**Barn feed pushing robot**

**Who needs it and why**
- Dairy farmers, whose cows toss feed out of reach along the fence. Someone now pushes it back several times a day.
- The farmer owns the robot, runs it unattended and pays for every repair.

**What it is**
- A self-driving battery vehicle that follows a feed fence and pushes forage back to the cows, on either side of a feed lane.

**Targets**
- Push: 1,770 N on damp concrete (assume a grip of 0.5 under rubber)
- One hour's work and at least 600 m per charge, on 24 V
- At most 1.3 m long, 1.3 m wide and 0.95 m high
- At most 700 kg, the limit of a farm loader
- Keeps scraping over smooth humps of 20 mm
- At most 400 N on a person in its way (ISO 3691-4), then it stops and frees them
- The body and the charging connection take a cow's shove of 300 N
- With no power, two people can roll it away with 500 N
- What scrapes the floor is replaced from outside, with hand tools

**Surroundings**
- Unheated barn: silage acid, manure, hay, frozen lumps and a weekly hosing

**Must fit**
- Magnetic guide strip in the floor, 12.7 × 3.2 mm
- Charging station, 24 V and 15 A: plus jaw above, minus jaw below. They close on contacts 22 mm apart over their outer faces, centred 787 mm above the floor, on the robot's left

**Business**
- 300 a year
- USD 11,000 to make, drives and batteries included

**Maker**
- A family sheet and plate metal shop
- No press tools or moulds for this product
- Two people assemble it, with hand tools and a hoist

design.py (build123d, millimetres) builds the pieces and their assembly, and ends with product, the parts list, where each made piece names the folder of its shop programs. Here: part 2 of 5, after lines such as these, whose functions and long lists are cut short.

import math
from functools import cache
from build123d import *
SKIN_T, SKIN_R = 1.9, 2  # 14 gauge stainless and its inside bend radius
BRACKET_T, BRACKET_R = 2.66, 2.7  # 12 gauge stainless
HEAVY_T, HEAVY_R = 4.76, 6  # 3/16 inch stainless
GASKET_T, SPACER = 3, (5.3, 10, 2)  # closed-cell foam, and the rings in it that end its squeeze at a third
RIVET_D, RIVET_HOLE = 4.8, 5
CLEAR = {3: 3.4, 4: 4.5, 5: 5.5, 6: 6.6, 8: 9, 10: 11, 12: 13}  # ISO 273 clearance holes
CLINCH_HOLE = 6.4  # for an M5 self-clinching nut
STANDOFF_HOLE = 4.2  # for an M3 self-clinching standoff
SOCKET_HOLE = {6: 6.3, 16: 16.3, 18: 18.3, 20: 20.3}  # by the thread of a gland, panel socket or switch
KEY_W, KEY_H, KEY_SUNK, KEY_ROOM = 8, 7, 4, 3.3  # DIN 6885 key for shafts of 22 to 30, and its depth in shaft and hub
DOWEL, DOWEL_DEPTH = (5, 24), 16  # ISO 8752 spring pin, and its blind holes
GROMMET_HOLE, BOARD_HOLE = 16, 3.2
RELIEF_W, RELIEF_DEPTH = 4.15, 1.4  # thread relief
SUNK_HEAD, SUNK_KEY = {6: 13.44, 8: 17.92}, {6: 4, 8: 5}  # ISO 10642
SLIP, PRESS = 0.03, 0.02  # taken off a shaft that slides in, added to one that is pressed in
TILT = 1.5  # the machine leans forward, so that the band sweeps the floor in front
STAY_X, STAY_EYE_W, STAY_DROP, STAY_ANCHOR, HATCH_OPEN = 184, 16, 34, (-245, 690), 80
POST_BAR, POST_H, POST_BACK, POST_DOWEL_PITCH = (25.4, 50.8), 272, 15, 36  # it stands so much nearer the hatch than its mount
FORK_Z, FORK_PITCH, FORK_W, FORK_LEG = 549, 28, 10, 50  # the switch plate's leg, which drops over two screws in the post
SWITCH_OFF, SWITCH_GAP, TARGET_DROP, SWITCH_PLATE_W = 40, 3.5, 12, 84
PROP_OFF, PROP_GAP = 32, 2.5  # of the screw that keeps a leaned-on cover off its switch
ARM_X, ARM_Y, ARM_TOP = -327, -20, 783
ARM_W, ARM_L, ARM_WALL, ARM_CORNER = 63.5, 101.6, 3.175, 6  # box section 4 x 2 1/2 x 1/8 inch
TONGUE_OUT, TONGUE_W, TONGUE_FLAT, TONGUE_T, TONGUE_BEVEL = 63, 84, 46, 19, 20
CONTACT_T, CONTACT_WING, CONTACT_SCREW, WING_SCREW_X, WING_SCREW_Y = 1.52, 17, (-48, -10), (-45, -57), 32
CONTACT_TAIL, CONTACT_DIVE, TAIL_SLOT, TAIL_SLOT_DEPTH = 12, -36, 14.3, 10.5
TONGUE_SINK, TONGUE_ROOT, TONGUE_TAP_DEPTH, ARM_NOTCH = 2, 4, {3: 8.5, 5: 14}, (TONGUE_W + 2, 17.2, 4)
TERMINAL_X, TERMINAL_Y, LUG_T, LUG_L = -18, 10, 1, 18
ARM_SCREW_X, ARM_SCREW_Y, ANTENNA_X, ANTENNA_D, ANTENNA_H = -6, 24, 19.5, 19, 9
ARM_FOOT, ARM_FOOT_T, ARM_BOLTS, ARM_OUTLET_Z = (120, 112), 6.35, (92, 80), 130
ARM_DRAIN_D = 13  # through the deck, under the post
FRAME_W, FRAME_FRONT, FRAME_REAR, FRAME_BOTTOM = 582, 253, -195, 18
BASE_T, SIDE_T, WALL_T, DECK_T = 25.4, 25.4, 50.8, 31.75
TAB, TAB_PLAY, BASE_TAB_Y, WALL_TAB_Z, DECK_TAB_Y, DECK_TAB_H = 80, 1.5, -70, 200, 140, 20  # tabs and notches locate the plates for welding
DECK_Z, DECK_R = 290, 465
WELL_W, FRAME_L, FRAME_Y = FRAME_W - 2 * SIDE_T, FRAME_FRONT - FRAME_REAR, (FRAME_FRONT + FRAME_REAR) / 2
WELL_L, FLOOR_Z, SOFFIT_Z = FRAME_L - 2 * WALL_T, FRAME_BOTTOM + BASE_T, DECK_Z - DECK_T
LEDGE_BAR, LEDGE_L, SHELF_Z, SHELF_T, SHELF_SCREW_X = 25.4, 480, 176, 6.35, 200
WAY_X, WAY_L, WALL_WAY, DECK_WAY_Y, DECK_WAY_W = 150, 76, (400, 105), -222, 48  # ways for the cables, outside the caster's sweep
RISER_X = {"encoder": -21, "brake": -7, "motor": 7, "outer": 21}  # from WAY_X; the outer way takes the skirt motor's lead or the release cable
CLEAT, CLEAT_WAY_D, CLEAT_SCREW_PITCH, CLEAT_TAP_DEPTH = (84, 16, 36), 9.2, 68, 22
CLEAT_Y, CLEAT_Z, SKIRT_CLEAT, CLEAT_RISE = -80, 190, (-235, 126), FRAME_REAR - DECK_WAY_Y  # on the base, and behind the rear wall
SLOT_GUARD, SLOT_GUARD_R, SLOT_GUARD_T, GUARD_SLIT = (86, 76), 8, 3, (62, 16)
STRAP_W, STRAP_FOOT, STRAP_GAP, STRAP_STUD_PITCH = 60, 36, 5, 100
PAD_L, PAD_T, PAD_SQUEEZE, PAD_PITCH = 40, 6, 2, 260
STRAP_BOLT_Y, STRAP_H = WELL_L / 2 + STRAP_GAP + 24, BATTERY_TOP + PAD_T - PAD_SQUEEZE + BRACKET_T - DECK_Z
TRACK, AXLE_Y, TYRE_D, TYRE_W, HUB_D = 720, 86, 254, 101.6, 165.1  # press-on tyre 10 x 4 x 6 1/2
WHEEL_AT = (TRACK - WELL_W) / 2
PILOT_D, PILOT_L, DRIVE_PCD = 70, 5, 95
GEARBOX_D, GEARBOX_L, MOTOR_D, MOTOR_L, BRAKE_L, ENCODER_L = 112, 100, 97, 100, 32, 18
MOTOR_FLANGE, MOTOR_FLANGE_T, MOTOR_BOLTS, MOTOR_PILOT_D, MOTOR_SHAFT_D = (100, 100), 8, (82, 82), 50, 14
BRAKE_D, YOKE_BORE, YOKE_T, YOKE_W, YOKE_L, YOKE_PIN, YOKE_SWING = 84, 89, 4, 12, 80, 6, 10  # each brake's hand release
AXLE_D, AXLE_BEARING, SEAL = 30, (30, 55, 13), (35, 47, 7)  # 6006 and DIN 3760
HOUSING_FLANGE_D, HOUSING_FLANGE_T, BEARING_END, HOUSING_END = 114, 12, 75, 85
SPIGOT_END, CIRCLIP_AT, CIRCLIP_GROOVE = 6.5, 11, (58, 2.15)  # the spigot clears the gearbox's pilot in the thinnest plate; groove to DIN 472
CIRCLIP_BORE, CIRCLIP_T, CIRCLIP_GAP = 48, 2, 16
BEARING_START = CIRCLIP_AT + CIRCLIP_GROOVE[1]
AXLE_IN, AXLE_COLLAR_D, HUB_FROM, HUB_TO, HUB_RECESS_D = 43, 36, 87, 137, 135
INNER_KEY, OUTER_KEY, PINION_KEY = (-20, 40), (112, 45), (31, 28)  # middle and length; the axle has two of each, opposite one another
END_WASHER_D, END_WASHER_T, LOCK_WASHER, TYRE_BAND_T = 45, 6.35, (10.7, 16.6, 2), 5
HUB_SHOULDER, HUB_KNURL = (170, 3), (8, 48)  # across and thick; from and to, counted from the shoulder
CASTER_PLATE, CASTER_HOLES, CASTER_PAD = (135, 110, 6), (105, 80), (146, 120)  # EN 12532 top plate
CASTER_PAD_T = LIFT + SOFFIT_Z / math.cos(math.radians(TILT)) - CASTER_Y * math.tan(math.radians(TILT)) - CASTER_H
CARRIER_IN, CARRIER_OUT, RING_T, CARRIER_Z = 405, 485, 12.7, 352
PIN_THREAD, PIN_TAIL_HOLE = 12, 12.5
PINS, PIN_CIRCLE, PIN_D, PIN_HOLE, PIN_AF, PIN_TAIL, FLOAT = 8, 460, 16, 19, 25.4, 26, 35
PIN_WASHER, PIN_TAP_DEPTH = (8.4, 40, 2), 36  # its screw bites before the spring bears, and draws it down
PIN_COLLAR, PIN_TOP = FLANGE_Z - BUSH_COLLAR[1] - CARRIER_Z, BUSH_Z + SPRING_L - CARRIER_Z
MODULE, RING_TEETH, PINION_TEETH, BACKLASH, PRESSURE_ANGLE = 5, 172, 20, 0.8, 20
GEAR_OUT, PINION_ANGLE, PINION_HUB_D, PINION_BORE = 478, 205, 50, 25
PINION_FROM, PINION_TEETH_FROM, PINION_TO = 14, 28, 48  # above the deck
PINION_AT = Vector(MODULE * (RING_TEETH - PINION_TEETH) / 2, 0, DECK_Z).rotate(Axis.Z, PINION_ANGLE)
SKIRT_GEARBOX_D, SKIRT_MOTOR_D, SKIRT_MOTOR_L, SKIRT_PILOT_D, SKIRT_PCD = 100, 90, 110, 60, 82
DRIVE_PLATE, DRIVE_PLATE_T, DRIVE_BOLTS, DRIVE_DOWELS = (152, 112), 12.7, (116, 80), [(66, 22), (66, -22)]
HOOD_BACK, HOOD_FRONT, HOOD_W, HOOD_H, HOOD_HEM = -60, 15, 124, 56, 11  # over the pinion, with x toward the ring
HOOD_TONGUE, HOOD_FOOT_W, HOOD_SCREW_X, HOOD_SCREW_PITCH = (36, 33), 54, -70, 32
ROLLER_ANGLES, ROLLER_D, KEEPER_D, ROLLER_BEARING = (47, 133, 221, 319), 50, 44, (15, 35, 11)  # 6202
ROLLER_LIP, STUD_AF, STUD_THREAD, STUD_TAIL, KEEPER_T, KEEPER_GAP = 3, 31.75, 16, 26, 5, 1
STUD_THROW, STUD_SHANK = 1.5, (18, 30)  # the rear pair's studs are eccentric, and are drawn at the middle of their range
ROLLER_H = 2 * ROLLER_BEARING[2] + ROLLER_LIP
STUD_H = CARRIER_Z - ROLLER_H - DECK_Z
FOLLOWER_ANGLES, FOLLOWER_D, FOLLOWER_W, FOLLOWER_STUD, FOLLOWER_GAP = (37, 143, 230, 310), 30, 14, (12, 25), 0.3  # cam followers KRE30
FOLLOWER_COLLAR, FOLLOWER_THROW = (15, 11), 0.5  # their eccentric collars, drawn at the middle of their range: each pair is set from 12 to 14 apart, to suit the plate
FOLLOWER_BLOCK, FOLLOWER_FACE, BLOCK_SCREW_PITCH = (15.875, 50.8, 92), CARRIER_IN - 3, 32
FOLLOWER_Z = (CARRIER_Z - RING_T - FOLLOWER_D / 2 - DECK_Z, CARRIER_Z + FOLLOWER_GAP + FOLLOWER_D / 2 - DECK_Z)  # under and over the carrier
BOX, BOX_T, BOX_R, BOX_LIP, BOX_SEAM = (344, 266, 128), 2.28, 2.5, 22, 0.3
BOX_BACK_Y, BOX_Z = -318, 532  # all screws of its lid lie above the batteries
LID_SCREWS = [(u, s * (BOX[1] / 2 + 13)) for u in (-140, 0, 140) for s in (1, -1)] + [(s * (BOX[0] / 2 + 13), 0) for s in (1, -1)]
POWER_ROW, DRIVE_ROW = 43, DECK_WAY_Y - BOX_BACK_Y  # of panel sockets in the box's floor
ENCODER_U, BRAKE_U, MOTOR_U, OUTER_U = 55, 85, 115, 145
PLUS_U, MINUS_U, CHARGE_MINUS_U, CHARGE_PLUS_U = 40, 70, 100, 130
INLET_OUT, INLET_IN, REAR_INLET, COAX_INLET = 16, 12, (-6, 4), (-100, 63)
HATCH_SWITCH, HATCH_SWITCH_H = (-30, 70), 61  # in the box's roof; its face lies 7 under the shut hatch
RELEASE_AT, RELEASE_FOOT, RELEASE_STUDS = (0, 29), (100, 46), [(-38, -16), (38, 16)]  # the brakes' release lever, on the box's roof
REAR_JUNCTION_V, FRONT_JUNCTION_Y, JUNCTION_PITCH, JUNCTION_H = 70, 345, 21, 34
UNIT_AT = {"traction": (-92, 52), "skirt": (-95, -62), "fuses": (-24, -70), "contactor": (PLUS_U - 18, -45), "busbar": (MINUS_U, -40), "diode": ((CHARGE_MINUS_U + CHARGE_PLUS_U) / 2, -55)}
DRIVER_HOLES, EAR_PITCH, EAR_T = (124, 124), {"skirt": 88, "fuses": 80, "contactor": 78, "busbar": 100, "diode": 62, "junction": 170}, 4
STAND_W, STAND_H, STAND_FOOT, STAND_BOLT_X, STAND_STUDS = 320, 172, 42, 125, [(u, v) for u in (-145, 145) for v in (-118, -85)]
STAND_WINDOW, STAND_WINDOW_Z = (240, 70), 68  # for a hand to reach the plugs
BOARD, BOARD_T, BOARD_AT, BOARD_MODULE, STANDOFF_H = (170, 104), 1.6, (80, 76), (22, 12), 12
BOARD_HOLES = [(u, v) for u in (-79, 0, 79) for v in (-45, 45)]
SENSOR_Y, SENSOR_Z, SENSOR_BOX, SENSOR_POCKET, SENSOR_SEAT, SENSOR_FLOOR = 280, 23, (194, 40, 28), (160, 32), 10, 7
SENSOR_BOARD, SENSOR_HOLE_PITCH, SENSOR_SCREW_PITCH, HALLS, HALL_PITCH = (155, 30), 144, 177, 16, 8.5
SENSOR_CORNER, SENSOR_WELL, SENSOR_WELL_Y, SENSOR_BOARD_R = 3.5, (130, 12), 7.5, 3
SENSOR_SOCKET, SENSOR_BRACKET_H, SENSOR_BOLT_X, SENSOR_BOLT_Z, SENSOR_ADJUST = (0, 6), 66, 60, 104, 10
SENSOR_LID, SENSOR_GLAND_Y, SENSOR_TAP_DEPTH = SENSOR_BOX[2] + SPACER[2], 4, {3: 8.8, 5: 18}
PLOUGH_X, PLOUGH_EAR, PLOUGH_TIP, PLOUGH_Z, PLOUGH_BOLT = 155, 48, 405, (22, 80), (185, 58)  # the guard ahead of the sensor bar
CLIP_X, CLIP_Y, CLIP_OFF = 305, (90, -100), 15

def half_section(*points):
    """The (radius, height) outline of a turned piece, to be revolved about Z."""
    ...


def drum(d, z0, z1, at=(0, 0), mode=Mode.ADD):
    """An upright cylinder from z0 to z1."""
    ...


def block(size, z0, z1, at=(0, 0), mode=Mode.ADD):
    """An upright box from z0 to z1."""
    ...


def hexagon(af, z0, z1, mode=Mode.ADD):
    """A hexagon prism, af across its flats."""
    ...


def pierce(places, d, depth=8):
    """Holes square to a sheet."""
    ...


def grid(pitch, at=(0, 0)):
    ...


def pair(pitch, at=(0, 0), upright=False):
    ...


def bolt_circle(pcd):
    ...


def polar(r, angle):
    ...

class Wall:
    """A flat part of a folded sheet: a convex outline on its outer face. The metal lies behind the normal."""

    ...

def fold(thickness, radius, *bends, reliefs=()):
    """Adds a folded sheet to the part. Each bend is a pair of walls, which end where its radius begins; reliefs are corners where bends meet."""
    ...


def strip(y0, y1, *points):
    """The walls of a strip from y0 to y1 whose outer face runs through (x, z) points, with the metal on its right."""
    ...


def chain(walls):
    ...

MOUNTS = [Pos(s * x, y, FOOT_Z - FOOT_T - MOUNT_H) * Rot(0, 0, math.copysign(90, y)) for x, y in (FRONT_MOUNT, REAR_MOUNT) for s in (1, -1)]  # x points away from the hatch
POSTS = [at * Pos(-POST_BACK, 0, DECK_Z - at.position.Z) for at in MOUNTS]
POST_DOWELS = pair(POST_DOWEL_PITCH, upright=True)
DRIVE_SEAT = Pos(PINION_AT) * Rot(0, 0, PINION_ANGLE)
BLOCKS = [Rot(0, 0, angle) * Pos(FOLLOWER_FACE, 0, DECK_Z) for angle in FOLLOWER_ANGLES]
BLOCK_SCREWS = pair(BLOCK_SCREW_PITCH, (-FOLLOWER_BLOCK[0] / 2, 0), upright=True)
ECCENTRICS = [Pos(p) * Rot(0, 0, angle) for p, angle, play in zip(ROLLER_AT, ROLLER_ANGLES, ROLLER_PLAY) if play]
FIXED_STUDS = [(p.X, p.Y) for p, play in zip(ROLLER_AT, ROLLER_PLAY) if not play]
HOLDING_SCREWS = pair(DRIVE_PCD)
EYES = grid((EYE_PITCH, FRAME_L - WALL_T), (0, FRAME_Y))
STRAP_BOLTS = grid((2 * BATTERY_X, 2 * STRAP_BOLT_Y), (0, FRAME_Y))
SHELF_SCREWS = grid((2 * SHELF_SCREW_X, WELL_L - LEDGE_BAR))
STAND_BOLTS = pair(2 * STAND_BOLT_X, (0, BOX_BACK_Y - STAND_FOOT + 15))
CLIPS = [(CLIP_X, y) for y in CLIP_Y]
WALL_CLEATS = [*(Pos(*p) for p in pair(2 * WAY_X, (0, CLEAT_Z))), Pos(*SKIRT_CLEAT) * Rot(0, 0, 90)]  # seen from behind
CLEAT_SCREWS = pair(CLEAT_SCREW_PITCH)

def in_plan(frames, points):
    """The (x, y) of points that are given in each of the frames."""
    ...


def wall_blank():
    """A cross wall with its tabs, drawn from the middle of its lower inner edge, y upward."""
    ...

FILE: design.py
def make_front_wall():
    with BuildPart() as wall:
        wall_blank()
        with Locations(*[(x, y, WALL_T) for x, y in pair(2 * SENSOR_BOLT_X, (0, SENSOR_BOLT_Z - FLOOR_Z))]):
            Hole(8 / 2, 26)  # M8, for the sensor bracket
        with Locations(*[(x, y, WALL_T) for x, y in pair(2 * PLOUGH_BOLT[0], (0, PLOUGH_BOLT[1] - FLOOR_Z))]):
            Hole(10 / 2, 30)  # M10, for its guard
    return wall.part


def make_rear_wall():
    with BuildPart() as wall:
        wall_blank()
        with BuildSketch():
            RectangleRounded(WALL_WAY[0], 2 * WALL_WAY[1], 20)
        extrude(amount=WALL_T, mode=Mode.SUBTRACT)
        with Locations((0, -FLOOR_Z, WALL_T)), Locations(*in_plan(WALL_CLEATS, CLEAT_SCREWS)):
            Hole(6 / 2, CLEAT_TAP_DEPTH)  # M6
    return wall.part


def make_deck():
    """Carries everything that stands inside the carrier ring; the batteries rise through its well."""
    pinion = (PINION_AT.X, PINION_AT.Y)
    tapped = {
        STUD_THREAD: FIXED_STUDS,
        12: EYES,
        10: in_plan([DRIVE_SEAT], grid(DRIVE_BOLTS)),
        8: STRAP_BOLTS + STAND_BOLTS + grid(ARM_BOLTS, (ARM_X, ARM_Y)) + in_plan(BLOCKS, BLOCK_SCREWS),
        6: CLIPS + pair(EAR_PITCH["junction"], (0, FRONT_JUNCTION_Y)),
    }
    with BuildPart() as deck:
        with BuildSketch():
            Circle(DECK_R)
            with Locations((0, FRAME_Y)):
                RectangleRounded(WELL_W, WELL_L, 2, mode=Mode.SUBTRACT)
            with Locations((0, DECK_TAB_Y)):
                RectangleRounded(FRAME_W + 2 * TAB_PLAY, TAB + 2 * TAB_PLAY, 2, mode=Mode.SUBTRACT)
            with Locations(*pair(2 * WAY_X, (0, DECK_WAY_Y))):
                SlotOverall(WAY_L, DECK_WAY_W, mode=Mode.SUBTRACT)
            with Locations((0, SENSOR_Y)):
                Circle(DECK_WAY_W / 2, mode=Mode.SUBTRACT)
            with Locations(pinion):
                Circle(SKIRT_GEARBOX_D / 2 + 5, mode=Mode.SUBTRACT)
        extrude(amount=-DECK_T)
        for d, places in tapped.items():
            with Locations(*places):
                Hole(d / 2)
        with Locations(*in_plan(POSTS, [(0, 0)])):
            Hole(CLEAR[12] / 2)
        with Locations((ARM_X, ARM_Y)):
            Hole(ARM_DRAIN_D / 2)
        with Locations(*in_plan(ECCENTRICS, [(0, STUD_THROW)])):
            Hole(STUD_SHANK[0] / 2)
        with Locations(*in_plan(POSTS, POST_DOWELS), *in_plan([DRIVE_SEAT], DRIVE_DOWELS)):
            Hole(DOWEL[0] / 2, DOWEL_DEPTH)
    return deck.part


def make_slot_guard():
    """A rubber apron over a slot of the deck, which keeps the leads off the cut edge; their plugs push through its slit."""
    with BuildPart() as guard:
        with BuildSketch():
            RectangleRounded(*SLOT_GUARD, SLOT_GUARD_R)
            SlotOverall(*GUARD_SLIT, mode=Mode.SUBTRACT)
        extrude(amount=SLOT_GUARD_T)
    return guard.part


def make_shelf_ledge():
    with BuildPart() as ledge_bar:
        block((LEDGE_L, LEDGE_BAR), -LEDGE_BAR, 0)
        with Locations(*pair(2 * SHELF_SCREW_X)):
            Hole(6 / 2)  # M6
    return ledge_bar.part


def make_caster_pad():
    """A wedge under the leaning deck that keeps the caster's swivel plumb."""
    width, length = CASTER_PAD
    rise = length / 2 * math.tan(math.radians(TILT))
    with BuildPart() as pad:
        with BuildSketch(Plane.YZ):
            Polygon((-length / 2, 0), (length / 2, 0), (length / 2, CASTER_PAD_T - rise), (-length / 2, CASTER_PAD_T + rise), align=None)
        extrude(amount=width / 2, both=True)
        with Locations(*grid(CASTER_HOLES)):
            Hole(10 / 2, 28)  # M10
    return pad.part


def make_battery_shelf():
    with BuildPart() as shelf:
        with BuildSketch():
            RectangleRounded(WELL_W - 16, WELL_L - 3, 8)
        extrude(amount=-SHELF_T)
        with Locations(*SHELF_SCREWS):
            CounterSinkHole(CLEAR[6] / 2, SUNK_HEAD[6] / 2, counter_sink_angle=90)
    return shelf.part


def make_battery_strap():
    """A hat that holds two batteries down."""
    inner = WELL_L / 2 + STRAP_GAP
    side = [(inner + BRACKET_T, STRAP_H), (inner + BRACKET_T, BRACKET_T), (inner + STRAP_FOOT, BRACKET_T)]
    with BuildPart() as strap:
        fold(BRACKET_T, BRACKET_R, *chain(strip(-STRAP_W / 2, STRAP_W / 2, *[(-x, z) for x, z in side[::-1]], *side)))
        pierce(pair(2 * STRAP_BOLT_Y), CLEAR[8])
        pierce([(x, y, STRAP_H) for x, y in pair(STRAP_STUD_PITCH)], 5)  # for M5 self-clinching studs
    return strap.part


def make_strap_pad():
    with BuildPart() as pad:
        block((PAD_L, STRAP_W), 0, PAD_T)
    return pad.part


def make_cover_post():
    """Stands on one screw and two dowels; its wide face holds the switch plate square."""
    with BuildPart() as post:
        block(POST_BAR, 0, POST_H)
        Hole(12 / 2, 36)  # M12
        with Locations(*POST_DOWELS):
            Hole(DOWEL[0] / 2, DOWEL_DEPTH)
        with Locations(Plane.YZ), Locations(*pair(FORK_PITCH, (0, FORK_Z - DECK_Z))):
            Hole(8 / 2)  # M8
    return post.part


def make_switch_plate():
    """An angle under the rubber mount, with a forked leg for the post and a prop's thread for either side. Drawn from the mount's seat."""
    leg, half, screw_z = -POST_BACK - POST_BAR[0] / 2 - HEAVY_T, SWITCH_PLATE_W / 2, FORK_Z - MOUNTS[0].position.Z
    with BuildPart() as plate:
        fold(HEAVY_T, HEAVY_R, *chain(strip(-half, half, (leg, -FORK_LEG), (leg, 0), (SWITCH_OFF + 16, 0))))
        with BuildSketch(Plane.YZ.offset(leg)), Locations(*pair(FORK_PITCH, (0, -FORK_LEG))):
            SlotOverall(2 * (FORK_LEG + screw_z + 8 / 2), FORK_W, rotation=90)
        extrude(amount=HEAVY_T, mode=Mode.SUBTRACT)
        pierce([(0, 0)], CLEAR[8])
        pierce([(SWITCH_OFF, 0)], 12)  # M12 x 1, the barrel of an IEC 60947-5-2 proximity switch
        pierce(pair(2 * PROP_OFF, (SWITCH_OFF, 0), upright=True), 6)  # M6
    return plate.part


# ================================================================ wheel axles: z runs outward from the side plate's inner face
def keyway(d, middle, length, sides=(1,)):
    """DIN 6885 keyseats in a shaft along Z, on its +x side or on both."""
    for s in sides:
        with BuildSketch(Plane.YZ.offset(s * (d / 2 - KEY_SUNK))) as seat:
            with Locations((0, middle)):
                SlotOverall(length, KEY_W, rotation=90)
        extrude(seat.sketch, s * KEY_H, mode=Mode.SUBTRACT)


def hub_keyway(d, z0, z1, sides=(1,)):
    top = d / 2 + KEY_ROOM
    for s in sides:
        block((top, KEY_W), z0, z1, (s * top / 2, 0), Mode.SUBTRACT)


def make_axle():
    slip, seat, collar, width = (AXLE_D - SLIP) / 2, (AXLE_D + PRESS / 2) / 2, AXLE_COLLAR_D / 2, AXLE_BEARING[2]
    inner, outer, end = BEARING_START + width, BEARING_END - width, HUB_TO - 1
    with BuildPart() as axle:
        revolve(half_section((0, -AXLE_IN), (slip - 1, -AXLE_IN), (slip, 1 - AXLE_IN), (slip, BEARING_START - 1), (seat, BEARING_START), (seat, inner), (collar, inner),
                             (collar, outer), (seat, outer), (seat, BEARING_END), (slip, BEARING_END + 1), (slip, end - 1), (slip - 1, end), (0, end)), Axis.Z)
        keyway(AXLE_D, *INNER_KEY, (1, -1))
        keyway(AXLE_D, *OUTER_KEY, (1, -1))
        with Locations((0, 0, end)):
            Hole(10 / 2, 32)  # M10
    return axle.part


def make_axle_housing():
    """Its shoulder and a circlip hold the bearings both ways, whatever the side plate's thickness."""
    spigot, bore, seal, flange = (PILOT_D - 2 * SLIP) / 2, AXLE_BEARING[1] / 2, SEAL[1] / 2, HOUSING_FLANGE_D / 2
    face = SIDE_T + HOUSING_FLANGE_T
    with BuildPart() as housing:
        revolve(half_section((bore + 0.5, SPIGOT_END), (spigot - 1, SPIGOT_END), (spigot, SPIGOT_END + 1), (spigot, SIDE_T), (flange - 0.5, SIDE_T), (flange, SIDE_T + 0.5),
                             (flange, face - 0.5), (flange - 0.5, face), (spigot, face), (spigot, HOUSING_END - 1), (spigot - 1, HOUSING_END), (seal + 1, HOUSING_END),
                             (seal, HOUSING_END - 1), (seal, BEARING_END), (bore, BEARING_END), (bore, SPIGOT_END + 0.5)), Axis.Z)
        drum(CIRCLIP_GROOVE[0], CIRCLIP_AT, BEARING_START, mode=Mode.SUBTRACT)
        with Locations(*bolt_circle(DRIVE_PCD)):
            Hole(CLEAR[10] / 2)
    return housing.part


def make_seal_sleeve():
    """The lip seal's track, clamped between the outer bearing and the hub."""
    bore, track, length = AXLE_D / 2 + 0.05, SEAL[0] / 2, HUB_FROM - BEARING_END
    with BuildPart() as sleeve:
        revolve(half_section((bore, 0), (track - 0.5, 0), (track, 1.5), (track, length - 1.5), (track - 0.5, length), (bore, length)), Axis.Z)
    return sleeve.part


def make_wheel_hub():
    """Takes a press-on tyre, on a knurl and against a shoulder; its deep side shrouds the housing against wound fibre."""
    rim_r = (HUB_D + 0.09) / 2  # under the knurl, whose crests stand 0.2 higher
    recess, bore, collar, seat, z1 = HUB_RECESS_D / 2, AXLE_D / 2, HUB_SHOULDER[0] / 2, WHEEL_AT - TYRE_W / 2, WHEEL_AT + TYRE_W / 2
    z0 = seat - HUB_SHOULDER[1]
    with BuildPart() as hub:
        revolve(half_section((recess + 1, z0), (collar - 1, z0), (collar, z0 + 1), (collar, seat), (rim_r, seat), (rim_r, z1 - 3), (rim_r - 1, z1), (recess + 1, z1), (recess, z1 - 1), (recess, HUB_TO),
                             (bore, HUB_TO), (bore, HUB_FROM + 0.5), (bore + 0.5, HUB_FROM), (recess, HUB_FROM), (recess, z0 + 1)), Axis.Z)
        hub_keyway(AXLE_D, HUB_FROM, HUB_TO, (1, -1))
    return hub.part


def make_end_washer():
    with BuildPart() as washer:
        drum(END_WASHER_D, 0, END_WASHER_T)
        Hole(CLEAR[10] / 2)
    return washer.part


# ================================================================ carrier, rollers and skirt drive
def toothed(teeth, inner, outer, thickness):
    """An involute star from radius inner to outer, with a tooth on +x that is so thick at the pitch circle."""
    pitch_r = MODULE * teeth / 2
    base_r = pitch_r * math.cos(math.radians(PRESSURE_ANGLE))

    def half_angle(r):
        roll = lambda radius: math.degrees(math.tan(a := math.acos(min(base_r / radius, 1))) - a)
        return math.degrees(thickness / 2 / pitch_r) + roll(pitch_r) - roll(r)

    foot = max(inner, base_r)
    flanks = [(foot, (foot + pitch_r) / 2, pitch_r), (pitch_r, (pitch_r + outer) / 2, outer)] if foot > inner else [(inner, pitch_r, outer)]
    edges = []
    for angle in (k * 360 / teeth for k in range(teeth)):
        for side in (1, -1):
            edges += [Edge.make_three_point_arc(*(polar(r, angle + side * half_angle(r)) for r in radii)) for radii in flanks]
            if foot > inner:
                edges.append(Edge.make_line(*(polar(r, angle + side * half_angle(foot)) for r in (inner, foot))))
        edges.append(Edge.make_three_point_arc(*(polar(outer, angle + s * half_angle(outer)) for s in (-1, 0, 1))))
        edges.append(Edge.make_three_point_arc(*(polar(inner, angle + a) for a in (half_angle(foot), 180 / teeth, 360 / teeth - half_angle(foot)))))
    return Face(Wire.combine(edges)[0])


def make_carrier_ring():
    with BuildPart() as ring:
        with BuildSketch():
            Circle(CARRIER_OUT)
            Circle(CARRIER_IN, mode=Mode.SUBTRACT)
        extrude(amount=-RING_T)
        with PolarLocations(PIN_CIRCLE, PINS):
            Hole(PIN_TAIL_HOLE / 2)
    return ring.part


def make_gear_ring():
    pitch_r = MODULE * RING_TEETH / 2
    with BuildPart() as ring:
        drum(2 * GEAR_OUT, 0, RING_T)
        gaps = toothed(RING_TEETH, pitch_r - 0.9 * MODULE, pitch_r + 1.25 * MODULE, MODULE * math.pi / 2 + BACKLASH)
        extrude(gaps, RING_T, dir=(0, 0, 1), mode=Mode.SUBTRACT)
        with PolarLocations(PIN_CIRCLE, PINS):
            Hole(PIN_THREAD / 2)  # M12
    return ring.part

def threaded_tail(d, length):
    """The outline of a stud's thread below z = 0, from its tip to the relief at its shoulder."""
    return [(0, -length), (d / 2 - 1.5, -length), (d / 2, 1.5 - length), (d / 2, -RELIEF_W), (d / 2 - RELIEF_DEPTH, -RELIEF_W), (d / 2 - RELIEF_DEPTH, 0)]


def make_drive_pin():
    """Screws the two rings together; a bush of the skirt's flange floats on its shank, between the hexagon and a spring under a washer."""
    r, top = PIN_D / 2, PIN_TOP
    with BuildPart() as pin:
        revolve(half_section(*threaded_tail(PIN_THREAD, PIN_TAIL), (r, 0), (r, top - 1), (r - 1, top), (0, top)), Axis.Z)
        hexagon(PIN_AF, 0, PIN_COLLAR)
        with Locations((0, 0, top)):
            Hole(8 / 2, PIN_TAP_DEPTH)  # M8
    return pin.part


def stud_head():
    """What stands above the deck: the hexagon, and the journal for a roller's bearings."""
    journal, shoulder, top = (ROLLER_BEARING[0] - PRESS / 2) / 2, 10, STUD_H + 2 * ROLLER_BEARING[2] - 0.5
    revolve(half_section((0, 0), (shoulder, 0), (shoulder, STUD_H), (journal, STUD_H), (journal, top - 0.5), (journal - 0.5, top), (0, top)), Axis.Z)
    hexagon(STUD_AF, 0, STUD_H - 3)
    with Locations((0, 0, top)):
        Hole(8 / 2, 24)  # M8


def make_roller_stud():
    with BuildPart() as stud:
        stud_head()
        revolve(half_section(*threaded_tail(STUD_THREAD, STUD_TAIL), (0, 0)), Axis.Z)
    return stud.part


def make_eccentric_stud():
    """Turned by its hexagon, it sets a rear roller against the ring and takes up wear; a nut under the deck locks it."""
    r, length = STUD_SHANK[0] / 2 - SLIP, STUD_SHANK[1]
    tail = half_section(*threaded_tail(STUD_THREAD, STUD_TAIL), (r - 0.5, 0), (r, 0.5), (r, length), (0, length))
    with BuildPart() as stud:
        stud_head()
        revolve(Pos(0, STUD_THROW, -length) * tail, Axis((0, STUD_THROW, 0), (0, 0, 1)))
    return stud.part


def make_roller():
    """Centres the carrier by its inner edge; its lip rests on two bearings."""
    bore, tread = (ROLLER_BEARING[1] - PRESS) / 2, ROLLER_D / 2
    with BuildPart() as roller:
        revolve(half_section((bore + 0.5, 0), (tread - 1, 0), (tread, 1), (tread, ROLLER_H - 1), (tread - 1, ROLLER_H),
                             (bore - 2, ROLLER_H), (bore - 2, ROLLER_H - ROLLER_LIP), (bore, ROLLER_H - ROLLER_LIP), (bore, 0.5)), Axis.Z)
    return roller.part


def make_roller_keeper():
    """Clamps the bearings on their stud, and shields them."""
    bore, flange, under = CLEAR[8] / 2, KEEPER_D / 2, ROLLER_LIP + KEEPER_GAP
    with BuildPart() as keeper:
        revolve(half_section((bore, 0), (10, 0), (10, under), (flange - 0.5, under), (flange, under + 0.5), (flange, under + KEEPER_T - 1), (flange - 1, under + KEEPER_T), (bore, under + KEEPER_T)), Axis.Z)
    return keeper.part


def make_follower_block():
    """Holds one cam follower that carries the carrier ring and one that keeps it down. Drawn from its face, with the ring toward +x."""
    with BuildPart() as holder:
        block(FOLLOWER_BLOCK[:2], 0, FOLLOWER_BLOCK[2], (-FOLLOWER_BLOCK[0] / 2, 0))
        with Locations(*BLOCK_SCREWS):
            Hole(CLEAR[8] / 2)
        with Locations(Plane.YZ), Locations(*[(FOLLOWER_THROW, z) for z in FOLLOWER_Z]):
            Hole(FOLLOWER_COLLAR[0] / 2)  # H7
    return holder.part


def make_pinion():
    """Drawn from the deck's top."""
    pitch_r = MODULE * PINION_TEETH / 2
    with BuildPart() as pinion:
        teeth = toothed(PINION_TEETH, pitch_r - 1.25 * MODULE, pitch_r + MODULE, MODULE * math.pi / 2)
        teeth = teeth.fillet_2d(0.5 * MODULE, [v for v in teeth.vertices() if math.hypot(v.X, v.Y) < pitch_r - 1.2 * MODULE])
        extrude(teeth.translate((0, 0, PINION_TEETH_FROM)), PINION_TO - PINION_TEETH_FROM, dir=(0, 0, 1))
        drum(PINION_HUB_D, PINION_FROM, PINION_TEETH_FROM)
        Hole(PINION_BORE / 2)
        hub_keyway(PINION_BORE, PINION_FROM, PINION_TO)
    return pinion.part


GEARBOX_BOLTS = [polar(SKIRT_PCD / 2, 45 + 90 * k - PINION_ANGLE) for k in range(4)]  # the gearbox stands square to the frame
HOOD_SCREWS = pair(HOOD_SCREW_PITCH, (HOOD_SCREW_X, 0), upright=True)


def make_drive_plate():
    """The skirt gearmotor hangs from it through the deck; two dowels fix the pinion's mesh."""
    with BuildPart() as plate:
        with BuildSketch():
            RectangleRounded(*DRIVE_PLATE, 10)
        extrude(amount=DRIVE_PLATE_T)
        Hole(SKIRT_PILOT_D / 2)
        with Locations(*grid(DRIVE_BOLTS)):
            Hole(CLEAR[10] / 2)
        with Locations(*DRIVE_DOWELS):
            Hole(DOWEL[0] / 2)
        with Locations(*GEARBOX_BOLTS):
            Hole(CLEAR[8] / 2)
        with Locations(*HOOD_SCREWS):
            Hole(5 / 2)  # M5
    return plate.part


def make_pinion_hood():
    """Keeps fingers and cables out of the mesh; its sides reach on under the carrier. Drawn from the drive plate's top."""
    x, y, end, (tip, tongue_h) = HOOD_BACK, HOOD_W / 2, -DRIVE_PLATE[0] / 2, HOOD_TONGUE
    back = Wall((-1, 0, 0), (x, -y, 0), (x, y, 0), (x, y, HOOD_H), (x, -y, HOOD_H))
    roof = Wall((0, 0, 1), *((*p, HOOD_H) for p in ((x, 6 - y), (HOOD_FRONT, 6 - y), (HOOD_FRONT, y - 6), (x, y - 6))))
    foot = Wall((0, 0, 1), *((u, s * HOOD_FOOT_W / 2, SKIN_T) for u, s in ((end, -1), (x, -1), (x, 1), (end, 1))))
    sides = [Wall((0, s, 0), *((u, s * y, z) for u, z in ((x, HOOD_HEM), (tip, HOOD_HEM), (tip, HOOD_H - 6), (x, HOOD_H - 6)))) for s in (1, -1)]
    with BuildPart() as hood:
        fold(SKIN_T, SKIN_R, *((back, wall) for wall in (*sides, roof, foot)))
        block((2 * (tip - HOOD_FRONT), 2 * HOOD_W), tongue_h, HOOD_H, (tip, 0), Mode.SUBTRACT)
        for at in pair(HOOD_FOOT_W + y, (x, 0), upright=True):
            block((20, y), 0, HOOD_HEM, at, Mode.SUBTRACT)  # clears the drive plate's screws
        pierce(HOOD_SCREWS, CLEAR[5])
    return hood.part


# ================================================================ charging arm: drawn from the middle of the post, with the tongue toward -x
ARM_H = ARM_TOP - BRACKET_T - DECK_Z - ARM_FOOT_T
TONGUE_TOP = ARM_TOP - BRACKET_T + TONGUE_SINK  # of the insulator, outside the cap
TONGUE_END, TONGUE_STEP, TAIL_Z = -ARM_W / 2 - TONGUE_OUT, -ARM_W / 2 - 1, (CONTACT_T - TONGUE_T) / 2
TAIL_SLOTS = ((TERMINAL_Y, CONTACT_DIVE + 1), (-TERMINAL_Y, TERMINAL_X))  # in each face, as y and the x of the round end's centre
ARM_SCREWS = pair(2 * ARM_SCREW_Y, (ARM_SCREW_X, 0), upright=True)
WING_SCREWS = [Pos(x, s * WING_SCREW_Y, (TONGUE_FLAT / 2 - WING_SCREW_Y) * math.tan(math.radians(TONGUE_BEVEL))) * Rot(-s * TONGUE_BEVEL, 0, 0) for x, s in zip(WING_SCREW_X, (1, -1))]
TONGUE_FACES = [Location(), Pos(0, 0, -TONGUE_T) * Rot(180, 0, 0)]  # plus above, minus below


def make_arm_post():
    with BuildPart() as post:
        with BuildSketch():
            RectangleRounded(ARM_W, ARM_L, ARM_CORNER)
            RectangleRounded(ARM_W - 2 * ARM_WALL, ARM_L - 2 * ARM_WALL, ARM_CORNER - ARM_WALL, mode=Mode.SUBTRACT)
        extrude(amount=ARM_H)
        with BuildSketch(Plane.YZ.offset(-ARM_W / 2)):
            with Locations((0, ARM_H)):
                RectangleRounded(ARM_NOTCH[0], 2 * ARM_NOTCH[1], ARM_NOTCH[2])
        extrude(amount=ARM_WALL + 1, mode=Mode.SUBTRACT)
        pierce([Pos(0, -ARM_L / 2, ARM_OUTLET_Z) * Rot(90, 0, 0)], GROMMET_HOLE)
    return post.part


def make_arm_foot():
    with BuildPart() as foot:
        with BuildSketch():
            RectangleRounded(*ARM_FOOT, 8)
            Circle(10, mode=Mode.SUBTRACT)  # drain
        extrude(amount=ARM_FOOT_T)
        with Locations(*grid(ARM_BOLTS)):
            Hole(CLEAR[8] / 2)
    return foot.part


def make_arm_cap():
    """Closes the post over both terminals, and carries the antenna above the cover."""
    with BuildPart() as cap:
        with BuildSketch():
            RectangleRounded(ARM_W, ARM_L, ARM_CORNER)
        extrude(amount=BRACKET_T)
        pierce(ARM_SCREWS, CLEAR[5])
        pierce([(ANTENNA_X, 0)], 6)  # M6 x 0.75
    return cap.part


def make_tongue():
    """The insulator between the contacts, drawn from its top; the station's jaws ride up its bevels, and a rib parts the two terminals."""
    drop = (TONGUE_W - TONGUE_FLAT) / 2 * math.tan(math.radians(TONGUE_BEVEL))
    side = [(TONGUE_FLAT / 2, 0), (TONGUE_W / 2, -drop), (TONGUE_W / 2, drop - TONGUE_T), (TONGUE_FLAT / 2, -TONGUE_T)]
    with BuildPart() as tongue:
        with BuildSketch(Plane.YZ.offset(TONGUE_END)):
            Polygon(*side[::-1], *[(-y, z) for y, z in side], align=None)
        extrude(amount=TONGUE_ROOT - TONGUE_END)
        block((ARM_W, TONGUE_W), -TONGUE_SINK, 0, (TONGUE_STEP + ARM_W / 2, 0), Mode.SUBTRACT)
        for face in TONGUE_FACES:
            with BuildSketch(Plane(face)):
                for y, x in TAIL_SLOTS:
                    SlotCenterPoint((TONGUE_ROOT, y), (x, y), TAIL_SLOT)
            extrude(amount=-TAIL_SLOT_DEPTH, mode=Mode.SUBTRACT)
            pierce([face * Pos(*CONTACT_SCREW)], 5, TONGUE_TAP_DEPTH[5])  # M5
            pierce([face * at for at in WING_SCREWS], 3, TONGUE_TAP_DEPTH[3])  # M3
        with Locations(*ARM_SCREWS):
            Hole(5 / 2)  # M5
    return tongue.part


def make_contact():
    """A copper hood, screwed to the tongue; its tail dives into the post, where the cable's lug is bolted to it, metal on metal. The lower one is the same, turned over."""
    slant = math.radians(TONGUE_BEVEL)
    edge = TONGUE_FLAT / 2 + CONTACT_T * math.tan(slant / 2)
    x0, x1 = TONGUE_END + 2, CONTACT_DIVE - 2 * CONTACT_T
    top = Wall((0, 0, 1), (x0, -edge, CONTACT_T), (CONTACT_DIVE, -edge, CONTACT_T), (CONTACT_DIVE, edge, CONTACT_T), (x0, edge, CONTACT_T))
    wings = [Wall((0, s * math.sin(slant), math.cos(slant)), *((x, s * (edge + out * math.cos(slant)), CONTACT_T - out * math.sin(slant))
                                                               for x, out in ((x0, 0), (x1, 0), (x1, CONTACT_WING), (x0, CONTACT_WING)))) for s in (1, -1)]
    tail = strip(TERMINAL_Y - CONTACT_TAIL / 2, TERMINAL_Y + CONTACT_TAIL / 2, (CONTACT_DIVE, CONTACT_T), (CONTACT_DIVE, TAIL_Z), (TERMINAL_X + 7, TAIL_Z))
    with BuildPart() as contact:
        fold(CONTACT_T, CONTACT_T, *((top, wing) for wing in wings), *chain([top, *tail]))
        pierce([CONTACT_SCREW, (TERMINAL_X, TERMINAL_Y, TAIL_Z)], CLEAR[5], 2)
        pierce(WING_SCREWS, CLEAR[3], 2)
    return contact.part


# ================================================================ control box and sensor bar
def in_floor(row, *across):
    return [Pos(u, -BOX[1] / 2, row) * Rot(90, 0, 0) for u in across]


UNIT_HOLES = {"traction": grid(DRIVER_HOLES), **{unit: pair(EAR_PITCH[unit], upright=unit != "skirt") for unit in ("skirt", "fuses", "contactor", "busbar", "diode")}}
BOX_STUDS = [(UNIT_AT[unit][0] + u, UNIT_AT[unit][1] + v) for unit, holes in UNIT_HOLES.items() for u, v in holes]
STANDOFFS = [(BOARD_AT[0] + u, BOARD_AT[1] + v) for u, v in BOARD_HOLES]
HATCH_SWITCH_PLACE = Pos(HATCH_SWITCH[0], BOX[1] / 2, HATCH_SWITCH[1]) * Rot(-90, 0, 0)
RELEASE_PLACE = Pos(RELEASE_AT[0], BOX[1] / 2, RELEASE_AT[1]) * Rot(-90, 0, 0)
BACK_STUDS = STAND_STUDS + pair(EAR_PITCH["junction"], (0, REAR_JUNCTION_V))
INLETS = {  # keyed panel sockets, by name: thread and places
    "Signal socket": (16, in_floor(DRIVE_ROW, ENCODER_U, -ENCODER_U, BRAKE_U, -BRAKE_U, -OUTER_U) + [Pos(*REAR_INLET) * Rot(180, 0, 0)]),
    "Motor socket": (20, in_floor(DRIVE_ROW, MOTOR_U, -MOTOR_U, OUTER_U)),
    "Power socket": (20, in_floor(POWER_ROW, PLUS_U, MINUS_U, CHARGE_MINUS_U, CHARGE_PLUS_U)),
    "Coax socket": (6, [Pos(BOX[0] / 2, *COAX_INLET) * Rot(0, 90, 0)]),
}


def make_control_box():
    """A deep tray with mitred lips; the drivers shed their heat through its back."""
    # Its corners and mitres are welded shut and dressed flat; they are drawn as folded
    corners, depth = [Vector(x, y) for x, y in ((-1, -1), (1, -1), (1, 1), (-1, 1))], Vector(0, 0, BOX[2])
    corners = [Vector(c.X * BOX[0] / 2, c.Y * BOX[1] / 2) for c in corners]
    back, bends = Wall((0, 0, -1), *corners), []
    for a, b in zip(corners, corners[1:] + corners[:1]):
        out, along, top = (a + b).normalized(), (b - a).normalized(), depth - Vector(0, 0, BOX_T)
        short, mitre = along * (BOX_T + BOX_SEAM), [(0, 0), (BOX_LIP / math.sqrt(2),) * 2, (BOX_LIP * math.tan(math.pi / 8), BOX_LIP)]
        side = Wall(out, a + short, b - short, b - short + top, a + short + top)
        lip = [end + top + along * s * (u - BOX_SEAM) + out * v for end, s in ((b, 1), (a, -1)) for u, v in mitre[::s]]
        bends += [(back, side), (side, Wall((0, 0, -1), *lip))]
    with BuildPart() as box:
        fold(BOX_T, BOX_R, *bends, reliefs=corners)
        pierce(BOX_STUDS + BACK_STUDS + [RELEASE_PLACE * Pos(*p) for p in RELEASE_STUDS], 5)  # for M5 self-clinching studs
        pierce(STANDOFFS, STANDOFF_HOLE)
        for d, places in (*INLETS.values(), (18, [HATCH_SWITCH_PLACE])):
            pierce(places, SOCKET_HOLE[d], 4)
        pierce([(u, v, BOX[2]) for u, v in LID_SCREWS], CLINCH_HOLE, 4)
    return box.part


def lid_outline(hole):
    with BuildSketch() as outline:
        RectangleRounded(BOX[0] + 2 * BOX_LIP, BOX[1] + 2 * BOX_LIP, BOX_LIP)
        with Locations(*LID_SCREWS):
            Circle(hole / 2, mode=Mode.SUBTRACT)
    return outline.sketch


def make_box_lid():
    with BuildPart() as lid:
        extrude(lid_outline(CLEAR[5]), BOX_T)
    return lid.part


def make_lid_gasket():
    with BuildPart() as gasket:
        extrude(lid_outline(SPACER[1]), GASKET_T)
        block(BOX[:2], 0, GASKET_T, mode=Mode.SUBTRACT)
    return gasket.part


def make_box_stand():
    """An angle behind the box, drawn from the deck, with the box toward +x."""
    with BuildPart() as stand:
        fold(HEAVY_T, HEAVY_R, *chain(strip(-STAND_W / 2, STAND_W / 2, (-STAND_FOOT, HEAVY_T), (-HEAVY_T, HEAVY_T), (-HEAVY_T, STAND_H))))
        with BuildSketch(Plane.YZ), Locations((0, STAND_WINDOW_Z)):
            RectangleRounded(*STAND_WINDOW, 20)
        extrude(amount=-HEAVY_T, mode=Mode.SUBTRACT)
        pierce([(y - BOX_BACK_Y, x) for x, y in STAND_BOLTS], CLEAR[8])
        pierce([Pos(0, u, BOX_Z + v - DECK_Z) * Rot(0, 90, 0) for u, v in STAND_STUDS], CLEAR[5])
    return stand.part


def make_control_board():
    with BuildPart() as board:
        block(BOARD, 0, BOARD_T)
        pierce(BOARD_HOLES, BOARD_HOLE)
    return board.part


def make_sensor_board():
    with BuildPart() as board:
        with BuildSketch():
            RectangleRounded(*SENSOR_BOARD, SENSOR_BOARD_R)
        extrude(amount=BOARD_T)
        pierce(pair(SENSOR_HOLE_PITCH), BOARD_HOLE)
    return board.part


def make_sensor_housing():
    """A plastic tray, which the strip's field passes; the board lies on its floor, over a well for the sockets' legs."""
    with BuildPart() as housing:
        block(SENSOR_BOX[:2], 0, SENSOR_BOX[2])
        for size, y, floor in ((SENSOR_POCKET, 0, SENSOR_SEAT), (SENSOR_WELL, SENSOR_WELL_Y, SENSOR_FLOOR)):
            with BuildSketch(Plane.XY.offset(floor)), Locations((0, y)):
                RectangleRounded(*size, SENSOR_CORNER)
            extrude(amount=SENSOR_BOX[2], mode=Mode.SUBTRACT)
        with Locations(*[(x, y, SENSOR_SEAT) for x, y in pair(SENSOR_HOLE_PITCH)]):
            Hole(3 / 2, SENSOR_TAP_DEPTH[3])  # M3
        with Locations(*[(x, y, SENSOR_BOX[2]) for x, y in pair(SENSOR_SCREW_PITCH)]):
            Hole(5 / 2, SENSOR_TAP_DEPTH[5])  # M5
    return housing.part


def make_sensor_gasket():
    with BuildPart() as gasket:
        with BuildSketch():
            Rectangle(*SENSOR_BOX[:2])
            RectangleRounded(*SENSOR_POCKET, SENSOR_CORNER, mode=Mode.SUBTRACT)
        extrude(amount=GASKET_T)
        pierce(pair(SENSOR_SCREW_PITCH), SPACER[1])
    return gasket.part


def make_sensor_bracket():
    """Non-magnetic: the housing's lid, and a leg whose slots let the bar be raised. Drawn from the middle of the lid's underside, with the wall toward -x."""
    leg, half = FRAME_FRONT - SENSOR_Y + BRACKET_T, SENSOR_BOX[0] / 2
    with BuildPart() as bracket:
        fold(BRACKET_T, BRACKET_R, *chain(strip(-half, half, (leg, SENSOR_BRACKET_H), (leg, BRACKET_T), (SENSOR_BOX[1] / 2, BRACKET_T))))
        pierce(pair(SENSOR_SCREW_PITCH, upright=True), CLEAR[5])
        pierce([(-SENSOR_GLAND_Y, 0)], SOCKET_HOLE[16])
        with BuildSketch(Plane.YZ.offset(leg)):
            with Locations(*pair(2 * SENSOR_BOLT_X, (0, SENSOR_BOLT_Z - SENSOR_Z - SENSOR_LID - SENSOR_ADJUST / 2))):
                SlotCenterToCenter(SENSOR_ADJUST, CLEAR[8], rotation=90)
        extrude(amount=-BRACKET_T, mode=Mode.SUBTRACT)
    return bracket.part


def make_sensor_guard():
    """A non-magnetic plough on the front wall, which turns stones and frozen lumps aside. Drawn from the wall's face, z forward and y downward."""
    side = [(PLOUGH_X, HEAVY_T), (PLOUGH_X + PLOUGH_EAR, HEAVY_T)]
    with BuildPart() as guard:
        fold(HEAVY_T, HEAVY_R, *chain(strip(-PLOUGH_Z[1], -PLOUGH_Z[0], *[(-x, z) for x, z in side[::-1]], (0, PLOUGH_TIP - FRAME_FRONT), *side)))
        pierce(pair(2 * PLOUGH_BOLT[0], (0, -PLOUGH_BOLT[1])), CLEAR[10])
    return guard.part


# ================================================================ bought: fasteners, each bearing on z = 0
CAP_HEAD = {6: (10, 5), 8: (13, 6), 10: (16, 8), 12: (18, 10)}  # ISO 4762: across, key
BUTTON_HEAD = {3: (5.6, 2.4, 2), 4: (7.6, 2.2, 2.5), 5: (9.5, 2.75, 3), 6: (10.5, 3.3, 4), 8: (14, 4.4, 5)}  # ISO 7380 and 7045: across, height, key
SPANNER = {5: 8, 6: 10, 8: 13, 10: 16, 12: 18, 16: 24}
HEX_HEAD = {6: 4, 8: 5.3, 10: 6.4}  # ISO 4017
LOCKNUT = {5: (4.7, 6.2), 6: (5.2, 7), 8: (6.8, 9.2), 16: (14.8, 19.6)}  # ISO 7040: hexagon, collar
NUT_H = 5.2  # ISO 4032 M6


def dome(d, height, flat):
    """A domed head on z = 0."""
    with BuildSketch(Plane.XZ) as section:
        with BuildLine():
            Polyline((flat / 2, height), (0, height), (0, 0), (d / 2, 0), (d / 2, 0.15 * height))
            RadiusArc((d / 2, 0.15 * height), (flat / 2, height), -0.6 * d)
        make_face()
    revolve(section.sketch, Axis.Z)


def make_cap_screw(d, length):
    with BuildPart() as screw:
        drum(CAP_HEAD[d][0], 0, d)
        drum(d, -length, 0)
        hexagon(CAP_HEAD[d][1], d / 2, d, Mode.SUBTRACT)
    return screw.part


def make_button_screw(d, length):
    across, height, key = BUTTON_HEAD[d]
    with BuildPart() as screw:
        dome(across, height, 1.25 * key)
        drum(d, -length, 0)
        hexagon(key, 0.4 * height, height, Mode.SUBTRACT)
    return screw.part


def make_hex_screw(d, length):
    with BuildPart() as screw:
        hexagon(SPANNER[d], 0, HEX_HEAD[d])
        drum(d, -length, 0)
    return screw.part


def make_sunk_screw(d, length):
    r = SUNK_HEAD[d] / 2
    with BuildPart() as screw:
        revolve(half_section((0, -length), (d / 2, -length), (d / 2, d / 2 - r), (r, 0), (0, 0)), Axis.Z)
        hexagon(SUNK_KEY[d], -2.2, 0, Mode.SUBTRACT)
    return screw.part


def make_shoulder_screw():
    """ISO 7379, 8 x 16, M6: the shoulder ends on z = 0."""
    with BuildPart() as screw:
        drum(6, -11, 0)
        drum(8 - SLIP, 0, STAY_EYE_W + 0.2)
        drum(13, STAY_EYE_W + 0.2, STAY_EYE_W + 5.7)
        hexagon(4, STAY_EYE_W + 2.5, STAY_EYE_W + 5.7, Mode.SUBTRACT)
    return screw.part


def make_locknut(d):
    with BuildPart() as nut:
        hexagon(SPANNER[d], 0, LOCKNUT[d][0])
        drum(0.94 * SPANNER[d], 0, LOCKNUT[d][1])
        Hole(d / 2)
    return nut.part


def make_thin_nut(d, af, height):
    with BuildPart() as nut:
        hexagon(af, 0, height)
        Hole(d / 2)
    return nut.part


def make_ring(bore, outside, height):
    with BuildPart() as ring:
        drum(outside, 0, height)
        Hole(bore / 2)
    return ring.part


def make_circlip():
    """As it sits in its groove."""
    with BuildPart() as circlip:
        add(make_ring(CIRCLIP_BORE, CIRCLIP_GROOVE[0], CIRCLIP_T))
        block((CIRCLIP_BORE, CIRCLIP_GAP), 0, CIRCLIP_T, (CIRCLIP_BORE / 2, 0), Mode.SUBTRACT)
        pierce(pair(CIRCLIP_GAP + 6, (CIRCLIP_BORE / 2, 0), upright=True), 2.5)
    return circlip.part


def make_rivet(grip):
    """A blind rivet as set."""
    with BuildPart() as rivet:
        dome(9.5, 1.6, 2.6)
        drum(RIVET_D, -grip, 0)
        revolve(half_section((0, -grip), (3.5, -grip), (3.5, -grip - 1.5), (2.2, -grip - 3.5), (0, -grip - 3.5)), Axis.Z)
    return rivet.part


def make_clinch_nut():
    with BuildPart() as nut:
        drum(8.7, 0, 2)
        drum(CLINCH_HOLE, -0.9, 0)
        Hole(5 / 2)
    return nut.part


def make_stud():
    with BuildPart() as stud:
        drum(5, 0, 16)
    return stud.part


def make_key(d, length):
    """Lies in the keyseat of a shaft along Z."""
    with BuildPart() as key:
        with BuildSketch(Plane.YZ.offset(d / 2 - KEY_SUNK)):
            SlotOverall(length, KEY_W, rotation=90)
        extrude(amount=KEY_H)
    return key.part


EYE_THREAD = 20.5


def make_lifting_eye():
    """DIN 580 M12, for 340 kg."""
    with BuildPart() as eye:
        drum(12, -EYE_THREAD, 0)
        drum(30, 0, 10)
        with Locations((0, 0, 27)):
            Torus(21, 5.9, rotation=(0, 90, 0))
    return eye.part


def make_cable_lug():
    """Its ring lies on z = 0, with the barrel toward +x."""
    with BuildPart() as lug:
        drum(10, 0, LUG_T)
        block((LUG_L, 4), 0, LUG_T, (LUG_L / 2, 0))
        with Locations((0.75 * LUG_L, 0, 3.2)):
            Cylinder(3, LUG_L / 2, rotation=(0, 90, 0))
        Hole(5.3 / 2)
    return lug.part


def make_panel_socket(d):
    """Bears on z = 0, and takes its plug from +z, one way round."""
    with BuildPart() as inlet:
        drum(d, -INLET_IN, INLET_OUT)
        hexagon(1.2 * d + 1, 0, 3)
        block((0.2 * d, 0.2 * d), 3, INLET_OUT, (d / 2, 0))
    return inlet.part


def make_gland():
    with BuildPart() as gland:
        drum(16, -8, 0)
        hexagon(19, 0, 3.5)
        revolve(half_section((0, 3.5), (7.6, 3.5), (7.6, 5.5), (10.6, 5.5), (10.6, 19), (7.6, 25), (0, 25)), Axis.Z)
        Hole(10 / 2)
    return gland.part


def make_grommet(wall):
    with BuildPart() as grommet:
        drum(GROMMET_HOLE, -wall, 0)
        drum(GROMMET_HOLE + 5, 0, 2)
        revolve(half_section((0, -wall), (GROMMET_HOLE / 2 + 1.2, -wall), (GROMMET_HOLE / 2 - 0.5, -wall - 3), (0, -wall - 3)), Axis.Z)
        Hole(12 / 2)
    return grommet.part


def make_cable_clip():
    with BuildPart() as clip:
        block((CLIP_OFF + 8, 13), 0, 1.2, (4 - CLIP_OFF / 2, 0))
        with Locations((-CLIP_OFF, 0, 5)):
            Cylinder(5, 13, rotation=(90, 0, 0))
            Cylinder(3.7, 13, rotation=(90, 0, 0), mode=Mode.SUBTRACT)
        Hole(CLEAR[6] / 2)
    return clip.part


def make_cable_cleat():
    """Grips four leads side by side, along y."""
    # Its two halves are drawn as one, without the rubber inserts that suit each way to its lead
    with BuildPart() as cleat:
        block(CLEAT[:2], 0, CLEAT[2])
        with Locations(*CLEAT_SCREWS):
            Hole(CLEAR[6] / 2)
        with Locations(Plane.XZ), Locations(*[(x, CLEAT_RISE) for x in RISER_X.values()]):
            Hole(CLEAT_WAY_D / 2)
    return cleat.part


# ================================================================ bought: bearings, wheels and drives
def race_d(size):
    return round(0.68 * size[0] + 0.32 * size[1], 1)


def make_inner_ring(size):
    return make_ring(size[0], race_d(size), size[2])


def make_outer_ring(size):
    """With the balls and the two seals."""
    with BuildPart() as ring:
        add(make_ring(race_d(size) + 0.1, size[1], size[2]))
        for z in (0, size[2] - 0.3):
            drum(0.3 * size[0] + 0.7 * size[1], z, z + 0.3, mode=Mode.SUBTRACT)
    return ring.part


FOLLOWER_RACE, FOLLOWER_SIDE = 18, 0.6


def make_follower_stud():
    """Bears on z = 0; with the needles, the side plates and the eccentric collar. A key turns it from either end."""
    end = FOLLOWER_W + 2 * FOLLOWER_SIDE
    with BuildPart() as stud:
        drum(FOLLOWER_STUD[0], -FOLLOWER_STUD[1], 0)
        drum(FOLLOWER_COLLAR[0] - SLIP, -FOLLOWER_COLLAR[1], 0, (0, FOLLOWER_THROW))
        drum(FOLLOWER_RACE, 0, end)
        for z0, z1 in ((0, FOLLOWER_SIDE - SLIP), (end - FOLLOWER_SIDE + SLIP, end)):
            drum(FOLLOWER_RACE + 5, z0, z1)
        for z in (end - 6, -FOLLOWER_STUD[1]):
            hexagon(6, z, z + 6, Mode.SUBTRACT)
    return stud.part


def make_follower_roller():
    # Its tread is slightly crowned, so that it runs on a ring without scrubbing
    with BuildPart() as roller:
        drum(FOLLOWER_D, FOLLOWER_SIDE, FOLLOWER_SIDE + FOLLOWER_W)
        Hole(FOLLOWER_RACE / 2 + SLIP)
    return roller.part


def make_tyre_band():
    with BuildPart() as band:
        drum(HUB_D + 2 * TYRE_BAND_T, -TYRE_W / 2, TYRE_W / 2)
        drum(HUB_D + 3 * TYRE_BAND_T, -TYRE_W / 4, TYRE_W / 4)
        Hole(HUB_D / 2)
    return band.part


def make_tyre():
    base, band = HUB_D / 2 + TYRE_BAND_T, make_tyre_band()
    with BuildPart() as tyre:
        with BuildSketch(Plane.XZ) as section:
            Polygon((base, -TYRE_W / 2), (TYRE_D / 2, 5 - TYRE_W / 2), (TYRE_D / 2, TYRE_W / 2 - 5), (base, TYRE_W / 2), align=None)
            fillet(section.vertices().group_by(Axis.X)[-1], 8)
        revolve(axis=Axis.Z)
        add(band, mode=Mode.SUBTRACT)
    return tyre.part


def side_socket(r, z, size):
    """A keyed socket on the -x side of a round case, out to radius r."""
    block((14, size), z - size / 2, z + size / 2, (7 - r, 0))
    block((14, 3), z + size / 2, z + size / 2 + 1.5, (7 - r, 0))


def spigot(bore, z0, z1):
    """A pilot with its lead-in, for a bore of that size."""
    r = bore / 2 - SLIP
    revolve(half_section((0, z0), (r, z0), (r, z1 - 0.8), (r - 0.8, z1), (0, z1)), Axis.Z)


def motor_flange(z, thickness, hole_d):
    with BuildSketch(Plane.XY.offset(z)) as flange:
        RectangleRounded(*MOTOR_FLANGE, 8)
    extrude(flange.sketch, thickness)
    for at in grid(MOTOR_BOLTS):
        drum(hole_d, z, z + 1.2 * thickness, at, Mode.SUBTRACT)


def gearbox_case(d, pilot_d, pcd, screw_d, shaft_d):
    drum(d, -GEARBOX_L, 0)
    spigot(pilot_d, 0, PILOT_L - 0.5)
    motor_flange(-GEARBOX_L, 12, 6)
    for z0, z1 in ((12 - GEARBOX_L, -64), (-60.1, -45)):
        drum(d - 24, z0, z1, mode=Mode.SUBTRACT)
    drum(26.06, -GEARBOX_L, -45, mode=Mode.SUBTRACT)
    drum(MOTOR_PILOT_D, -GEARBOX_L, 3.5 - GEARBOX_L, mode=Mode.SUBTRACT)
    drum(shaft_d + 0.06, -45, 0, mode=Mode.SUBTRACT)
    drum(shaft_d + 5, 0, PILOT_L, mode=Mode.SUBTRACT)
    with Locations(*bolt_circle(pcd)):
        Hole(screw_d / 2, 24)


def motor_case(d, length):
    drum(d, -GEARBOX_L - length, -GEARBOX_L)
    motor_flange(-GEARBOX_L, -MOTOR_FLANGE_T, CLEAR[6])
    spigot(MOTOR_PILOT_D, -GEARBOX_L, 3 - GEARBOX_L)
    drum(62, 10 - GEARBOX_L - length, -GEARBOX_L - 10, mode=Mode.SUBTRACT)
    drum(MOTOR_SHAFT_D + SLIP, -GEARBOX_L - length, 0, mode=Mode.SUBTRACT)

def armature(length, tail):
    """The rotor with its keyed shaft, which reaches back to tail."""
    drum(MOTOR_SHAFT_D - SLIP, tail, 27 - GEARBOX_L)
    drum(60, 10.1 - GEARBOX_L - length, -GEARBOX_L - 10.1)
    block((9, 5), 6 - GEARBOX_L, 25 - GEARBOX_L, (4.5, 0))


def planet_carrier(d):
    drum(d, -60, -45.1)
    drum(26.06, -60, -54.9, mode=Mode.SUBTRACT)


def make_gearbox_input():
    """The sun shaft with the first stages, bored and keyed for the motor."""
    with BuildPart() as sun:
        drum(26, 4 - GEARBOX_L, -55)
        drum(40, 12.1 - GEARBOX_L, -64.1)
        drum(MOTOR_SHAFT_D, -GEARBOX_L, 28 - GEARBOX_L, mode=Mode.SUBTRACT)
        block((9.3, 5.02), -GEARBOX_L, 28 - GEARBOX_L, (4.65, 0), Mode.SUBTRACT)
    return sun.part


MOTOR_END = -GEARBOX_L - MOTOR_L
BRAKE_END = MOTOR_END - BRAKE_L
YOKE_Z = BRAKE_END + 10
DRIVE_SOCKETS = {"motor": (60, MOTOR_U - WELL_W / 2), "brake": (52, MOTOR_END - BRAKE_L / 2), "encoder": (35, BRAKE_END - ENCODER_L / 2)}  # radius, z
SKIRT_SOCKET = (52, -GEARBOX_L - SKIRT_MOTOR_L + 25)


def make_traction_gearbox():
    with BuildPart() as case:
        gearbox_case(GEARBOX_D, PILOT_D, DRIVE_PCD, 10, 45)
        with Locations(*HOLDING_SCREWS):
            Hole(8 / 2, 20)
    return case.part


def make_traction_output():
    """The last planet carrier, with a hollow keyed shaft."""
    with BuildPart() as output:
        planet_carrier(80)
        drum(45, -45.1, 2)
        drum(AXLE_D, -AXLE_IN - 2, 2, mode=Mode.SUBTRACT)
        hub_keyway(AXLE_D, -AXLE_IN - 2, 2, (1, -1))
    return output.part


def make_traction_motor():
    with BuildPart() as case:
        motor_case(MOTOR_D, MOTOR_L)
        side_socket(*DRIVE_SOCKETS["motor"], 20)
    return case.part


def make_traction_rotor():
    with BuildPart() as rotor:
        armature(MOTOR_L, BRAKE_END - ENCODER_L + 5)
        drum(58, MOTOR_END - 8, MOTOR_END - 2)  # brake disc
        drum(36, BRAKE_END - 9, BRAKE_END - 7)  # code wheel
    return rotor.part


def make_traction_brake():
    with BuildPart() as brake:
        drum(BRAKE_D, BRAKE_END, MOTOR_END)
        with Locations((0, 0, YOKE_Z)):
            Cylinder(YOKE_PIN / 2, YOKE_BORE + 3 * YOKE_T, rotation=(90, 0, 0))
        drum(62, MOTOR_END - 8.3, MOTOR_END, mode=Mode.SUBTRACT)
        drum(18, BRAKE_END, MOTOR_END, mode=Mode.SUBTRACT)
        side_socket(*DRIVE_SOCKETS["brake"], 12)
    return brake.part
